**Background**
A publisher of science and craft kits for schools wants a hand-worked claw gripper: two jaws that a child builds, then works with one hand to pick things up. The publisher reopens prices every year. The maker runs a packing line, CNC routers, flatbed lasers, 3D printers and two small moulding presses, and buys in turned parts, springs, fasteners, stationery, die-cut board and print.

**Goals**
- Children of 5 to 13 build it without tools or glue in a 45-minute lesson.
- One hand works it, between the palm and three fingers: room for the fingers at least 45 mm across, reach from palm to fingers at most 70 mm at rest, finger travel at most 30 mm.
- The jaw tips open to at least 150 mm apart and meet when shut.
- It carries a 100 g object, up to 50 mm across and hanging from the tips, on a finger pull of at most 40 N.
- It opens by itself when let go.
- It looks like a toy animal, not a tool.

**Constraints**
- 10,000 kits a year. Works cost of the pieces at most 3.00 euros a kit; tooling at most 2,000 euros in all.
- At most 240 mm long and 210 mm wide in any position, to suit the classroom storage tray.
- At most 65 g, so that the youngest can hold it out at arm's length.
- A hard squeeze of 150 N with the jaws shut must neither break it nor pull it apart.
- Indoor use at 30 to 70% humidity. Anything that ages must be replaceable from an ordinary shop.
- Toy safety to EN 71.

**Design reasoning**

**Wide jaws from a short pull**

The hard pair of numbers is 150 mm at the tips from 30 mm at the fingers, a ratio of five. My first thought is a pair of pliers. With tips 86 mm from the pivot, which keeps the claw inside the tray, a ratio of five leaves a handle 17 mm long, and three fingers need 45 mm side by side. So the fingers must pull something straight, and that must turn the jaws.

A rack on a slider, meshing with toothed jaws, would do it. At 150 N each side carries 75 N. A module 2 tooth in 3 mm wood is about 3.1 mm thick and 4.5 mm high, and sees 75 × 4.5 / (3 × 3.1² / 6) = 70 MPa. I take 50 MPa for good plywood along the grain, and the teeth of a sector point every way. A child can also mesh it one tooth out. Two plain links avoid both problems.

The layout is a frame with a window, a slider in that window, and a link from the slider to each jaw. The jaw pivots stand 77 mm apart. Each crank, from pivot to drive pin, is 24 mm, and each link is 45 mm between pins. The jaws swing 62.6° for 23.2 mm of pull. A crank of 30 mm would use nearly the whole 30 mm and bite harder, but the drive pins would then stand only 17 mm apart when shut, and their heads are 17.5 mm long. At 24 mm they stand 29 mm apart.

I put the slider pins 14.5 mm off the centre line, so that the links pull straight and square to the cranks just as the jaws meet. That puts the best leverage where it grips: 24 mm shut, against about 17 mm wide open.

**One sheet of wood**

The tooling limit rules out a set of moulds. Die-cut board fits the budget, but a die has fixed slots, and joints without glue need slots that follow the real thickness of each batch. A laser file can be changed for nothing. So all 24 wooden pieces are laser-cut from 3 mm basswood plywood, bare, with no paint to test. Each kit comes from one sheet, gauged and held within 0.1 mm. In 4 mm sheet the claw would weigh at least a third more and pass 65 g.

The pieces lie in three layers: links behind, frame and slider in the middle, jaws in front. The drive pins join links to jaws through curved slots in the frame. These outrun the pins by 2° at the open end and 4° at the shut end, so that slack pins don't reach the slot's end before the jaws meet.

The frame is 158 × 106 mm, with a 17 mm heel bar for the palm. The slider has 0.3 mm of play at each side. Fingers pull off centre, so I check for jamming: with 60 mm of straight edge and friction of 0.4, it jams only when the pull is 60 / (2 × 0.4) = 75 mm off centre, and the finger window ends at 26.5 mm.

Guide plates on both faces of each rail lap 7 mm over the slider. One flat key holds each pair. A plain key would let a keen child press the rear plate down until it pinches the slider, so the key has shoulders 6.4 mm under its head. They stop the plate with 0.4 mm of play left.

The jaws become crocodile heads, with eyes, a nostril and a row of teeth. The right jaw's eleven teeth stand in the gaps between the left jaw's twelve, so they are two different pieces. The chins meet first, at 0.3° past parallel.

**Pivots without hardware**

Screws need tools, and plastic rivets add a bought item at six places. Instead each pivot is a wooden cross: two flat halves with slits, pushed into each other from opposite faces, each with a head. The stem's diagonal is 12.1 mm in a 12.5 mm hole. The slits' floors meet and set the distance between the heads, which leaves 0.4 mm of end play over two layers and 0.6 mm over three. Without it, a thick or damp sheet would be clamped and the jaws would not reopen. Small nibs in the slits bite 0.3 mm, more than the scatter of laser and sheet. Three lengths of half make all six pins.

**Opening again**

Wire springs would cost more and are hard for a child to replace. A stationery rubber band on each side, 60 mm flat and 1.5 mm square, runs from a notch in the rail to a spur on the jaw's back. Its span grows from about 90 to 115 mm, and I estimate 2 N open and 3 N shut. Its lever about the pivot falls from 33 to 11 mm, so it gives 66 N mm open and 33 N mm shut. It therefore takes little from the grip, but leaves little for reopening. It passes the guide plates with 0.9 mm to spare.

**What the hand gets**

At 20 N of pull, each jaw gets 10 × 24 = 240 N mm. I allow 23% for friction in dry holes and take off the band's 33, which leaves about 150 N mm, or 2 N at a tip 77 mm away. A 150 N squeeze gives about 18 N at each tip.

For an object 50 mm across, the crank's lever is 23 mm, the band takes about 52 N mm and the tip's lever is 85 mm. At 40 N: (20 × 23 × 0.77 − 52) / 85 = 3.6 N a side. With friction of 0.4 that holds 2.9 N against a weight of 1 N, if the sides are flat. A smooth round object is pushed outward by the jaws' slope of 17°: hanging straight down, at about 3.3 N a side, it is held by only 2 × 3.3 × (0.4 cos 17° − sin 17°) = 0.6 N. So before release each chin must get a grip of stationery rubber band that stands proud of the teeth: at a friction of 0.6 and about 3 N a side it holds 2 × 3 × (0.6 cos 17° − sin 17°) = 1.7 N. The jaws then meet on rubber, and how it stays on without glue is to be worked out.

**Building it**

The front plates go on the rails and the keys through both. The frame is turned over, the slider laid in from behind, and the rear plates pressed on. Then come the links and slider pins, the jaws and pivot pins, and the drive pins through all three layers. The bands are hooked on last, so they can be changed with nothing taken apart. There are no cables or hoses.

**Against the brief**

- Build by children in 45 minutes: no tools or glue; to be tested are the time, and whether a five-year-old can press such tight joints home.
- Hand: met. The finger window is 53 mm wide, the reach at rest is 55 mm in the middle and 60 mm at the sides, and the travel is 23.2 mm, or about 25 mm on worn pins.
- Opening: met, 178 mm between the chins, and they meet when shut.
- 100 g at 50 mm across: met by calculation for flat-sided objects, with nearly three times the hold needed; missed for a smooth round one hanging straight down. The friction is to be tested.
- Opens by itself: to be tested. Shut, the band's 33 N mm faces an estimated 26 N mm of friction, weight and drag, and the rubber on the chins may cling as well. A little wax helps.
- Toy animal: met.
- Size: met, 188 mm wide when open, and at most 214 mm long, with the jaws part-way shut.
- Mass: met. About 70 cm³ of plywood at 0.7 g/cm³ is some 50 g, and I specify 57 g.
- 150 N squeeze: missed where a thin sheet meets a wide slit, otherwise to be tested. The slider's rear bar sees about 25 MPa with the pull spread over the finger window. With 2.75 mm of wood in front of each slider pin, the front bar's bending, 12 MPa, and the pin's own push, 75 × 12.5 / 8 / (3 × 2.75² / 6) = 31 MPa, would add up to 43 MPa. That is too near 50 MPa for wood in a child's hand, so 4.75 mm stands there, for at most 12 + 75 × 12.5 / 8 / (3 × 4.75² / 6) = 22 MPa. The frame's window reaches as far, and leaves 2.8 mm of wood behind the curved slots. The drive pins hold about 60 N against a prising force of up to 45 N. A thin sheet with a wide slit could leave only 26 N, which is why each batch is gauged. Gauging doesn't catch the wide slit, so before release the nibs must bite deeper, until even such a pair holds more than 45 N in a pull test; the drive pins share one kind of half with the other four, so all six will be harder to press home.
- Humidity: the end play allows for swelling; to be tested.
- Replaceable: met, the bands are ordinary stationery.
- EN 71: to be tested.
- Tooling: met; no die or mould is needed, so none of the 2,000 euros is spent.
- Volume: not shown. The laser time per kit, times 10,000, has to be set against the hours the maker's lasers have free.
- 3.00 euros: not costed. One sheet, one process, no hardware and stock bands serve it, but sheet, laser time and bands must be priced before release.

One weakness stays open: if the jaws are forced opposite ways through their thickness, the chins can slip past each other before the teeth behind them meet. To stop that, one jaw must get a small plate on each face, keyed on like the guide plates, that laps over the other's teeth, far enough behind the chins to stay clear of their rubber and of what they hold.

The model doesn't yet include the changes needed before release: it still has the shallower nibs, and it lacks the rubber grips on the chins and the plates that keep these in line.

design.py (build123d, millimetres) builds the pieces and their assembly, and ends with product, the parts list, where each made piece names the folder of its shop programs. Its other words: bodies: what moves as one, the first standing still; joins: how the copies of a body hold; joints: a tree, each at 0 in the pose drawn; stops: copies that meet at the end of a range; loops: pins that close a linkage; springs: their two ends; order: each copy with the way it comes from, and how far; show: about six seconds of the product at work; stands: false if it is held, hung or bolted down; in_place: wound, tied or threaded where it sits; yearly: how many are made in a year; spec: the ratings, loads, sizes and flows of such a product; tools: tool points with their payload.

FILE: design.py
"""Hand-worked claw gripper of laser-cut plywood: a slider draws two links, which swing two jaws shut against two rubber bands."""
import math

from build123d import *


# Sheet and fits
T = 3  # basswood plywood, for every wooden piece; set it to each batch's gauged thickness, and all fits follow
HOLE = 12.5  # all pin holes, and the width of the curved slots
PRESS = 0.08  # slots and slits are this much under what they grip
NIB_PRESS = 0.3  # and this much at their nibs, more than the scatter of laser and sheet together
NIB_R, NIB_PITCH = 8, 3
LAYER_GAP = 0.1  # between layers that move on each other
SLIDE_PLAY = 0.3  # at each side of the slider
GUIDE_PLAY = 0.4  # of the slider between its guide plates
LEAD_IN, STEP_LEAD_IN = 0.5, 0.3  # bevels that start stems and slits, and the keys' shoulders

# Linkage: x runs from the heel to the jaws; sizes are those of the left side, +y
PIVOT_X, PIVOT_Y = 126, 38.5
CRANK = 24  # jaw pivot to drive pin
LINK = 45  # drive pin to slider pin
SLIDER_PIN_Y = PIVOT_Y - CRANK  # the links pull straight and square to the cranks as the jaws meet
OPEN = 62.3  # of each row of teeth to the centre line, at rest

# Frame
FRAME_L, FRAME_W, NOSE_W, CORNER_R = 158, 106, 91, 5.5
SHOULDER_X, SHOULDER_L, SHOULDER_R = 133, 5, 3  # where the sides step in under the jaws
HEEL_BAR = 17
WINDOW_W = 74
NOTCH_X, NOTCH_L, NOTCH_W, PRONG_W = 35.5, 12, 2.7, 3
OPEN_OVERRUN = 2  # degrees by which the curved slots outrun the drive pins
SHUT_OVERRUN = 4  # 2 more at this end, so that the jaws meet first on slack pins

# Slider
SLIDER_L = 71
SLIDER_W = WINDOW_W - 2 * SLIDE_PLAY
PIN_TO_FRONT, PIN_TO_FINGERS = 11, 9  # from the pins to the front edge, which they push towards, and back to the finger window
FINGER_L, FINGER_W, FINGER_BOW = 40.5, 53, 5.5

# Guide plates and stepped keys; the rear plates have the outline of the front ones
KEY_X, KEY_Y = 75.5, 42.7
KEY_W, TENON_W = 16, 12  # the stem in front plate and rail, and its tenon in the rear plate
KEY_HEAD_L, KEY_HEAD_H, KEY_HEAD_R = 19, 4.5, 2.5
KEY_STEP = 2 * T + GUIDE_PLAY  # head to shoulders: a rear plate pressed home on these leaves the slider its play
KEY_L = KEY_STEP + T + LEAD_IN  # the tenon's bevels come right through the rear plate
PLATE_L, PLATE_W, PLATE_R, PLATE_Y = 47.5, 18, 4, 38.6

# Links: a waist that flares into two square eyes; alike at both ends and both sides
EYE, EYE_R = 19, 3
WAIST, FLARE_FROM, FLARE_TO, FLARE_R = 12, 10.5, 8, 2  # the flare runs between these distances from each pin

# Cross pins: two slit halves, pushed into each other at right angles from the two faces
HEAD_L, HEAD_H, HEAD_EDGE = 17.5, 4.5, 1.8
PIN_PLAY = 0.4  # of the stem's diagonal in its hole
STEM_W = round(math.sqrt((HOLE - PIN_PLAY) ** 2 - T**2), 1)
PIVOT_END_PLAY = 0.4  # so that the heads don't clamp a thick, damp sheet against the bands' return
DRIVE_END_PLAY = 0.6
SHORT_GRIP = 2 * T + PIVOT_END_PLAY  # between the heads over two layers
LONG_GRIP = 3 * T + DRIVE_END_PLAY  # over three layers
WEB = SHORT_GRIP / 2  # from a rear head to the floors of the slits
SHORT_SLIT = SHORT_GRIP - WEB + LEAD_IN  # a rear half ends at the front face, with only its bevels proud
LONG_SLIT = LONG_GRIP - WEB + LEAD_IN  # every front half has this slit too, and so clasps the rear head
FIRST_NIB = 2  # from the slit's mouth; the nibs spring each leg out by 0.1, which keeps the grip as the wood dries
LEG_R = 1  # on the outer corners of the legs
PIVOT_TURNS, DRIVE_TURNS, SLIDER_TURNS = (42, -30), (27, -8), (3, 3)  # how the front heads lie, left and right

# Jaws, shaped like a crocodile's head: origin at the pivot, x along the teeth, which face -y
JAW_REAR, JAW_BACK, JAW_R = -12, 14.5, 2.5
BEVEL_OUT, BEVEL_IN, BEVEL_END = 8.6, -32.4, 6  # the two bevels at the rear
SPUR_ROOT, SPUR_END, SPUR_W, SPUR_GAP, SPUR_R = 35.5, 41.3, 3, 3, 1
UNDER_SPUR = JAW_BACK - SPUR_W
BROW, BROW_FOOT, EYELID, EYE_CORNER = (48, UNDER_SPUR - SPUR_GAP), (50.5, 0.6), (58, -1.7), (60.7, -9)
SNOUT_BOW, SNOUT_TOP, SNOUT_TIP, CHIN = (67.2, -20.5), (79.4, -32.2), (80.6, -35), (77, -38.1)
BITE_Y, TOOTH_PITCH, TOOTH_H = -37.9, 5.3, 1.9  # BITE_Y is half-way up the teeth
FIRST_TOOTH, TEETH = 15.5, 12  # of the left jaw; the right jaw's teeth stand in the gaps between these
CHEEK, CHEEK_D = (23, -12), 23.5
OVALS = {  # centre, length, width, slant
    "nostril": ((66.2, -31), 7.3, 4.8, 0),
    "large eye": ((51.4, -9.6), 8.5, 3.5, -50),
    "small eye": ((55.7, -4.9), 5.6, 2.3, -50),
}

# Rubber bands
BAND = 1.5  # square section as sold; it is drawn so, though it thins when stretched
BAND_FLAT = 60  # free length, laid flat: stretched 1.5 times when open and 2 times when shut

# Undersides of the three layers, above the crowns of the lowest pin heads
LINK_Z = HEAD_H + DRIVE_END_PLAY / 2 - LAYER_GAP
FRAME_Z = LINK_Z + T + LAYER_GAP
JAW_Z = FRAME_Z + T + LAYER_GAP


def on_jaw(x, y, angle=OPEN):
    """A point of the left jaw, in the claw's coordinates."""
    return Vector(PIVOT_X, PIVOT_Y) + Vector(x, y).rotate(Axis.Z, angle)


def slider_pin(angle):
    """Where the left slider pin stands at that jaw angle."""
    drive = on_jaw(0, -CRANK, angle)
    return Vector(drive.X - math.sqrt(LINK**2 - (drive.Y - SLIDER_PIN_Y) ** 2), SLIDER_PIN_Y)


def heading(a, b):
    return math.degrees(math.atan2(b.Y - a.Y, b.X - a.X))


PIVOT, DRIVE_PIN, SLIDER_PIN = on_jaw(0, 0), on_jaw(0, -CRANK), slider_pin(OPEN)
LINK_ANGLE = heading(SLIDER_PIN, DRIVE_PIN)
SHUT = -math.degrees((PIVOT_Y + CHIN[1]) / CHIN[0])  # the chins meet on the centre line, just past parallel
SWING = round(OPEN - SHUT, 1)
STROKE = round(SLIDER_PIN.X - slider_pin(SHUT).X, 2)
WINDOW_END = SLIDER_PIN.X + PIN_TO_FRONT  # the slider's open stop

# Each band lies across the corner of the frame's notch and the corner under the jaw's spur
NOTCH_CORNER = Vector(NOTCH_X + NOTCH_L, FRAME_W / 2 - PRONG_W)
RAIL_SLANT = math.radians(heading(NOTCH_CORNER, on_jaw(SPUR_ROOT, UNDER_SPUR)))
SPUR_SLANT = math.radians(OPEN) - RAIL_SLANT
BAND_FROM = NOTCH_CORNER - Vector(math.sin(RAIL_SLANT), math.cos(RAIL_SLANT)) * BAND / 2
BAND_TO = on_jaw(SPUR_ROOT + math.sin(SPUR_SLANT) * BAND / 2, UNDER_SPUR - math.cos(SPUR_SLANT) * BAND / 2)
BAND_SPAN, BAND_ANGLE = (BAND_TO - BAND_FROM).length, heading(BAND_FROM, BAND_TO)


def corners(sketch, *points):
    """The sketch's vertices at these points."""
    return [sketch.vertices().sort_by_distance((*point, 0))[0] for point in points]


def gripping_slot(length, nibs):
    """A slot along x that grips a sheet on edge, with a pair of crush nibs at each x of nibs."""
    nib_y = (T - NIB_PRESS) / 2 + NIB_R
    with BuildSketch() as slot:
        Rectangle(length, T - PRESS)
        for x in nibs:
            with Locations((x, nib_y), (x, -nib_y)):
                Circle(NIB_R, mode=Mode.SUBTRACT)
    return slot.sketch


def key_slot(width, side_nibs=()):
    """For a stem of that width. The nib in each end grips cut edge on cut edge, whatever the sheet's thickness."""
    sides = gripping_slot(width - PRESS, side_nibs)
    end_nib = (width - NIB_PRESS) / 2 + NIB_R
    with BuildSketch() as slot:
        add(sides)
        with Locations((-end_nib, 0), (end_nib, 0)):
            Circle(NIB_R, mode=Mode.SUBTRACT)
    return slot.sketch


def make_frame():
    """Origin in the middle of the heel edge."""
    side, nose, shoulder_end = FRAME_W / 2, NOSE_W / 2, SHOULDER_X + SHOULDER_L
    slot = key_slot(KEY_W)
    with BuildPart() as frame:
        with BuildSketch() as half:
            Polygon((0, 0), (FRAME_L, 0), (FRAME_L, nose), (shoulder_end, nose), (SHOULDER_X, side), (0, side), align=None)
            fillet(corners(half, (0, side), (FRAME_L, nose)), CORNER_R)
            fillet(corners(half, (SHOULDER_X, side), (shoulder_end, nose)), SHOULDER_R)
            # L-shaped notch for the band
            with Locations((NOTCH_X, side - PRONG_W - NOTCH_W)):
                Rectangle(NOTCH_L, NOTCH_W, align=Align.MIN, mode=Mode.SUBTRACT)
                Rectangle(NOTCH_W, NOTCH_W + PRONG_W, align=Align.MIN, mode=Mode.SUBTRACT)
            with Locations((KEY_X, KEY_Y)):
                add(slot, mode=Mode.SUBTRACT)
            with Locations(PIVOT):
                Circle(HOLE / 2, mode=Mode.SUBTRACT)
            # The drive pin's way through the frame, an arc about the pivot
            with BuildLine(mode=Mode.PRIVATE) as way:
                CenterArc(PIVOT, CRANK, SHUT - 90 - SHUT_OVERRUN, SHUT_OVERRUN + SWING + OPEN_OVERRUN)
            SlotArc(way.wire(), HOLE, mode=Mode.SUBTRACT)
            mirror(about=Plane.XZ)
            # Window that guides the slider
            with Locations((HEEL_BAR, 0)):
                RectangleRounded(WINDOW_END - HEEL_BAR, WINDOW_W, CORNER_R, align=(Align.MIN, Align.CENTER), mode=Mode.SUBTRACT)
        extrude(amount=T)
    return frame.part


def make_slider():
    """Origin midway between its pins."""
    front, side = -PIN_TO_FINGERS, FINGER_W / 2
    rear = front - FINGER_L + FINGER_BOW
    with BuildPart() as slider:
        with BuildSketch():
            with Locations((PIN_TO_FRONT, 0)):
                RectangleRounded(SLIDER_L, SLIDER_W, CORNER_R, align=(Align.MAX, Align.CENTER))
            with Locations((0, SLIDER_PIN_Y), (0, -SLIDER_PIN_Y)):
                Circle(HOLE / 2, mode=Mode.SUBTRACT)
        extrude(amount=T)
        # Finger window, bowed where the fingers pull
        with BuildSketch() as window:
            with BuildLine():
                Polyline((rear, -side), (front, -side), (front, side), (rear, side))
                ThreePointArc((rear, side), (rear - FINGER_BOW, 0), (rear, -side))
            make_face()
            fillet(window.vertices(), CORNER_R)
        extrude(amount=T, mode=Mode.SUBTRACT)
    return slider.part


def jaw(phase):
    """A jaw whose row begins with a tooth (phase 1) or with a gap (phase -1)."""
    zigzag = [(FIRST_TOOTH + k * TOOTH_PITCH / 2, BITE_Y - phase * (-1) ** k * TOOTH_H / 2) for k in range(2 * TEETH - 1)]
    spur_tip = [(SPUR_END, UNDER_SPUR), (SPUR_END, JAW_BACK)]
    rear = [(JAW_REAR, BEVEL_OUT), (JAW_REAR, BEVEL_IN)]
    with BuildPart() as blade:
        with BuildSketch() as outline:
            with BuildLine():
                Polyline(BROW_FOOT, BROW, (SPUR_ROOT, BROW[1]), (SPUR_ROOT, UNDER_SPUR), *spur_tip, (BEVEL_END, JAW_BACK), *rear,
                         (BEVEL_END, BITE_Y), (FIRST_TOOTH - TOOTH_PITCH / 4, BITE_Y), *zigzag, CHIN)
                ThreePointArc(CHIN, SNOUT_TIP, SNOUT_TOP)
                ThreePointArc(SNOUT_TOP, SNOUT_BOW, EYE_CORNER)
                ThreePointArc(EYE_CORNER, EYELID, BROW_FOOT)
            make_face()
            fillet(corners(outline, *rear, BROW, BROW_FOOT, EYE_CORNER), JAW_R)
            fillet(corners(outline, *spur_tip), SPUR_R)
            # Pivot and drive pin
            with Locations((0, 0), (0, -CRANK)):
                Circle(HOLE / 2, mode=Mode.SUBTRACT)
            with Locations(CHEEK):
                Circle(CHEEK_D / 2, mode=Mode.SUBTRACT)
            for centre, length, width, slant in OVALS.values():
                with Locations(centre):
                    Ellipse(length / 2, width / 2, rotation=slant, mode=Mode.SUBTRACT)
        extrude(amount=T, dir=(0, 0, 1))
    return blade.part


def make_left_jaw():
    return jaw(1)


def make_right_jaw():
    """The left jaw's mirror image, with its teeth half a pitch on, so that the two rows mesh."""
    blade = jaw(-1)
    with BuildPart() as right:
        add(blade)
        mirror(about=Plane.XZ, mode=Mode.REPLACE)
    return right.part


def make_link():
    """Origin in its middle. The waist clears the rear head of the jaw's pivot pin."""
    pin = LINK / 2
    flare = [(pin - FLARE_TO, EYE / 2), (pin - FLARE_FROM, WAIST / 2)]
    end = (pin + EYE / 2, EYE / 2)
    with BuildPart() as link:
        with BuildSketch() as quarter:
            Polygon((0, 0), (end[0], 0), end, *flare, (0, WAIST / 2), align=None)
            fillet(corners(quarter, end), EYE_R)
            fillet(corners(quarter, *flare), FLARE_R)
            mirror(about=Plane.XZ)
            mirror(about=Plane.YZ)
            with Locations((-pin, 0), (pin, 0)):
                Circle(HOLE / 2, mode=Mode.SUBTRACT)
        extrude(amount=T)
    return link.part


def guide_plate(slot):
    """Origin in the key's slot; the wide side, -y, laps over the slider."""
    with BuildPart() as plate:
        with BuildSketch():
            with Locations((0, PLATE_Y - KEY_Y)):
                RectangleRounded(PLATE_L, PLATE_W, PLATE_R)
            add(slot, mode=Mode.SUBTRACT)
        extrude(amount=T)
    return plate.part


def make_guide_plate():
    """The front one, held on the rail by the key's head."""
    return guide_plate(key_slot(KEY_W))


def make_rear_guide_plate():
    """Only this slot has nibs in its sides too, so that the tenon comes to them unscored."""
    return guide_plate(key_slot(TENON_W, (-NIB_PITCH, NIB_PITCH)))


def make_guide_key():
    """Origin under the head; the stem points to -y."""
    with BuildPart() as key:
        with BuildSketch() as outline:
            Rectangle(KEY_HEAD_L, KEY_HEAD_H, align=(Align.CENTER, Align.MIN))
            fillet(outline.vertices().group_by(Axis.Y)[-1], KEY_HEAD_R)
            Rectangle(KEY_W, KEY_STEP, align=(Align.CENTER, Align.MAX))
            chamfer(outline.vertices().group_by(Axis.Y)[0], STEP_LEAD_IN)
            Rectangle(TENON_W, KEY_L, align=(Align.CENTER, Align.MAX))
            chamfer(outline.vertices().group_by(Axis.Y)[0], LEAD_IN)
        extrude(amount=T / 2, both=True)
    return key.part


def pin_half(web, slit_l):
    """Origin on the floor of the slit, where the two halves stop on each other; the crowned head is at +y."""
    end = HEAD_L / 2
    nibs = [FIRST_NIB - slit_l / 2 + k * NIB_PITCH for k in range(int(slit_l / NIB_PITCH))]
    slit = gripping_slot(slit_l, nibs)
    with BuildPart() as half:
        with BuildSketch() as outline:
            with BuildLine():
                Polyline((-end, web + HEAD_EDGE), (-end, web), (end, web), (end, web + HEAD_EDGE))
                ThreePointArc((end, web + HEAD_EDGE), (0, web + HEAD_H), (-end, web + HEAD_EDGE))
            make_face()
            with Locations((0, web)):
                Rectangle(STEM_W, web + slit_l, align=(Align.CENTER, Align.MAX))
            fillet(outline.vertices().group_by(Axis.Y)[0], LEG_R)
            with Locations((0, -slit_l / 2)):
                add(slit, rotation=90, mode=Mode.SUBTRACT)
            chamfer(corners(outline, (-T / 2, -slit_l), (T / 2, -slit_l)), LEAD_IN)
        extrude(amount=T / 2, both=True)
    return half.part


def make_short_pin_half():
    """The rear half of a jaw pivot or a slider pin."""
    return pin_half(WEB, SHORT_SLIT)


def make_long_pin_half():
    """The front half of a jaw pivot or a slider pin, and the rear half of a drive pin."""
    return pin_half(WEB, LONG_SLIT)


def make_drive_pin_half():
    """The front half of a drive pin. The pair holds about 60 N; a full pull prises it with 45 at most."""
    return pin_half(LONG_GRIP - WEB, LONG_SLIT)


def make_rubber_band():
    """As fitted: a loop on edge, along z from the frame's notch to the jaw's spur, which lies one layer higher (+y)."""
    over_rail = (PRONG_W + BAND) / math.sin(RAIL_SLANT)
    over_spur = (SPUR_W + BAND) / math.sin(SPUR_SLANT)
    rise = JAW_Z - FRAME_Z
    inside = [(0, 0), (0, over_rail), (rise, BAND_SPAN), (rise + T, BAND_SPAN), (rise + T, BAND_SPAN - over_spur), (T, 0)][::-1]
    with BuildPart() as band:
        with BuildSketch(Plane.YZ):
            Polygon(*inside, align=None)
            offset(amount=BAND)
            Polygon(*inside, align=None, mode=Mode.SUBTRACT)
        extrude(amount=BAND / 2, both=True)
    return band.part


LEFT, RIGHT = SIDES = 1, -1
FRONT, REAR = 1, -1


def at(point, side, z):
    return [point.X, side * point.Y, z]


# Each pair of pins: the left one's place, the height of the slits' floors, and how the front heads lie
PIVOT_PINS = PIVOT, JAW_Z - LAYER_GAP / 2, PIVOT_TURNS
SLIDER_PINS = SLIDER_PIN, FRAME_Z - LAYER_GAP / 2, SLIDER_TURNS
DRIVE_PINS = DRIVE_PIN, HEAD_H + WEB, DRIVE_TURNS


def pin_places(face, *pairs):
    """The halves that go in from that face, left then right for each pair of pins."""
    return [Pos(*at(point, side, z)) * Rot(0, 0, turn + (0 if face == FRONT else 90)) * Rot(face * 90, 0, 0)
            for point, z, turns in pairs for side, turn in zip(SIDES, turns)]


def plate_place(side, z):
    return Pos(KEY_X, side * KEY_Y, z) * Rot(0, 0, 0 if side == LEFT else 180)


def band_place(side):
    return Pos(*at(BAND_FROM, side, FRAME_Z)) * Rot(0, 0, 90 + side * BAND_ANGLE) * Rot(90, 0, 0)


if __name__ == "__main__":
    link, key, band = make_link(), make_guide_key(), make_rubber_band()
    plate, rear_plate = make_guide_plate(), make_rear_guide_plate()
    short_half, long_half, drive_half = make_short_pin_half(), make_long_pin_half(), make_drive_pin_half()
    assembly = Compound(children=[
        Pos(0, 0, FRAME_Z) * make_frame(),  # Frame-1
        Pos(SLIDER_PIN.X, 0, FRAME_Z) * make_slider(),  # Slider-1
        Pos(*at(PIVOT, LEFT, JAW_Z)) * Rot(0, 0, OPEN) * make_left_jaw(),  # Left jaw-1
        Pos(*at(PIVOT, RIGHT, JAW_Z)) * Rot(0, 0, -OPEN) * make_right_jaw(),  # Right jaw-1
        *[Pos(*at((SLIDER_PIN + DRIVE_PIN) / 2, side, LINK_Z)) * Rot(0, 0, side * LINK_ANGLE) * link for side in SIDES],  # Link
        *[plate_place(side, FRAME_Z + T) * plate for side in SIDES],  # Guide plate
        *[plate_place(side, FRAME_Z + T - KEY_STEP) * rear_plate for side in SIDES],  # Rear guide plate
        *[Pos(KEY_X, side * KEY_Y, FRAME_Z + 2 * T) * Rot(90, 0, 0) * key for side in SIDES],  # Guide key
        *[place * short_half for place in pin_places(REAR, PIVOT_PINS, SLIDER_PINS)],  # Short pin half
        *[place * long_half for place in pin_places(FRONT, PIVOT_PINS, SLIDER_PINS)],  # Long pin half
        *[place * long_half for place in pin_places(REAR, DRIVE_PINS)],  # Long pin half
        *[place * drive_half for place in pin_places(FRONT, DRIVE_PINS)],  # Drive pin half
        *[band_place(side) * band for side in SIDES],  # Rubber band
    ])


def short(*numbers):
    return [f"Short pin half-{n}" for n in numbers]


def long(*numbers):
    return [f"Long pin half-{n}" for n in numbers]


def drive(*numbers):
    return [f"Drive pin half-{n}" for n in numbers]


WOODEN = ("Frame", "Slider", "Left jaw", "Right jaw", "Link", "Guide plate", "Rear guide plate", "Guide key",
          "Short pin half", "Long pin half", "Drive pin half")
FROM_FRONT, FROM_REAR = {"from": [0, 0, 1], "travel": 20}, {"from": [0, 0, -1], "travel": 20}
FULL_PULL = 150
FULL_BITE = 18  # newtons at each tip from that squeeze
GRIP_TORQUE = 150  # N mm at each jaw when shut, from a pull of 20 N, after the band and the pins' friction

product = {
    "name": "Wooden rubber-band claw gripper",
    "yearly": 10000,
    "pieces": {
        **{name: {"folder": name.lower().replace(" ", "_"), "material": "plywood", "finish": "plywood"} for name in WOODEN},
        "Rubber band": {"bought": f"rubber band {BAND_FLAT} x {BAND} x {BAND}", "material": "rubber NR", "finish": "#eec233 rubber"},
    },
    # Each cross pin is free to turn in all its holes; it is listed with one of the pieces that it joins
    "bodies": {
        "frame": ["Frame-1"],
        "slider": ["Slider-1", *short(3, 4), *long(3, 4)],
        "left jaw": ["Left jaw-1", *drive(1), *long(5)],
        "right jaw": ["Right jaw-1", *drive(2), *long(6)],
        "left link": ["Link-1"],
        "right link": ["Link-2"],
    },
    "joins": [
        *[[f"Guide key-{n}", other, "press"] for n in (1, 2) for other in (f"Guide plate-{n}", "Frame-1", f"Rear guide plate-{n}")],
        *[[*long(n), *short(n), "press"] for n in (1, 2, 3, 4)],
        *[[*drive(n), *long(n + 4), "press"] for n in (1, 2)],
    ],
    # The hand is the only drive: there is no motor, cable or board.
    "joints": [
        {"name": "pull", "type": "slide", "on": "frame", "moves": "slider", "at": [SLIDER_PIN.X, 0, FRAME_Z + T / 2], "axis": [-1, 0, 0], "range": [0, STROKE]},
        {"name": "left jaw", "type": "hinge", "on": "frame", "moves": "left jaw", "at": at(PIVOT, LEFT, JAW_Z), "axis": [0, 0, -1], "range": [0, SWING]},
        {"name": "right jaw", "type": "hinge", "on": "frame", "moves": "right jaw", "at": at(PIVOT, RIGHT, JAW_Z), "axis": [0, 0, 1], "range": [0, SWING]},
        {"name": "left link", "type": "hinge", "on": "slider", "moves": "left link", "at": at(SLIDER_PIN, LEFT, FRAME_Z), "axis": [0, 0, -1], "range": [0, round(LINK_ANGLE, 1)]},
        {"name": "right link", "type": "hinge", "on": "slider", "moves": "right link", "at": at(SLIDER_PIN, RIGHT, FRAME_Z), "axis": [0, 0, 1], "range": [0, round(LINK_ANGLE, 1)]},
    ],
    "loops": [
        {"between": ["left link", "left jaw"], "at": at(DRIVE_PIN, LEFT, LINK_Z + T / 2), "axis": [0, 0, 1]},
        {"between": ["right link", "right jaw"], "at": at(DRIVE_PIN, RIGHT, LINK_Z + T / 2), "axis": [0, 0, 1]},
    ],
    "stops": [
        {"joint": "pull", "at": 0, "between": ["Slider-1", "Frame-1"]},
        {"joint": "pull", "at": STROKE, "between": ["Left jaw-1", "Right jaw-1"]},
    ],
    # Each band pulls with about 2 N when open and 3 N when shut, always outside its jaw's pivot.
    # As the jaws shut, its two strands come to lie along the faces of the rail, and the rear one rides over the shoulder.
    "springs": [
        {"copy": "Rubber band-1", "from": ["frame", at(BAND_FROM, LEFT, FRAME_Z + T / 2)], "to": ["left jaw", at(BAND_TO, LEFT, JAW_Z + T / 2)]},
        {"copy": "Rubber band-2", "from": ["frame", at(BAND_FROM, RIGHT, FRAME_Z + T / 2)], "to": ["right jaw", at(BAND_TO, RIGHT, JAW_Z + T / 2)]},
    ],
    "order": [
        {"put": ["Frame-1"]},
        {"put": ["Guide plate-1", "Guide plate-2"], **FROM_FRONT},
        {"put": ["Guide key-1", "Guide key-2"], **FROM_FRONT},
        {"put": ["Slider-1"], **FROM_REAR},
        {"put": ["Rear guide plate-1", "Rear guide plate-2"], **FROM_REAR},
        {"put": ["Link-1", "Link-2"], **FROM_REAR},
        {"put": long(3, 4), **FROM_FRONT},
        {"put": short(3, 4), **FROM_REAR},
        {"put": ["Left jaw-1", "Right jaw-1"], **FROM_FRONT},
        {"put": long(1, 2), **FROM_FRONT},
        {"put": short(1, 2), **FROM_REAR},
        {"put": drive(1, 2), **FROM_FRONT},
        {"put": long(5, 6), **FROM_REAR},
        {"put": ["Rubber band-1", "Rubber band-2"], "in_place": "wound"},  # hooked in the notch and stretched over the spur
    ],
    "show": [
        {"move": {"pull": STROKE}, "seconds": 1.6},
        {"move": {"pull": STROKE}, "seconds": 0.5},
        {"move": {"pull": 0}, "seconds": 0.9},
        {"move": {"pull": 0.7 * STROKE}, "seconds": 1.3},
        {"move": {"pull": 0.7 * STROKE}, "seconds": 0.8},
        {"move": {"pull": 0}, "seconds": 0.9},
    ],
    "stands": False,  # it is held in the hand
    "tools": [{"on": "Left jaw-1", "at": at(on_jaw(*CHIN), LEFT, JAW_Z + T / 2), "payload_kg": 0.1}],
    "spec": {
        "grams": 57,
        "size": [200, 175, None],
        "work": [{"drive": "pull", "by": "hand", "out": f"{side} jaw", "travel": SWING, "newtons": GRIP_TORQUE} for side in ("left", "right")],
        "loads": [
            {"joint": "pull", "newtons": FULL_PULL},
            *[{"on": name, "newtons": FULL_BITE, "way": at(on_jaw(0, 1) - PIVOT, side, 0), "at": at(on_jaw(*CHIN), side, JAW_Z + T / 2)}
              for name, side in (("Left jaw-1", LEFT), ("Right jaw-1", RIGHT))],
        ],
    },
}
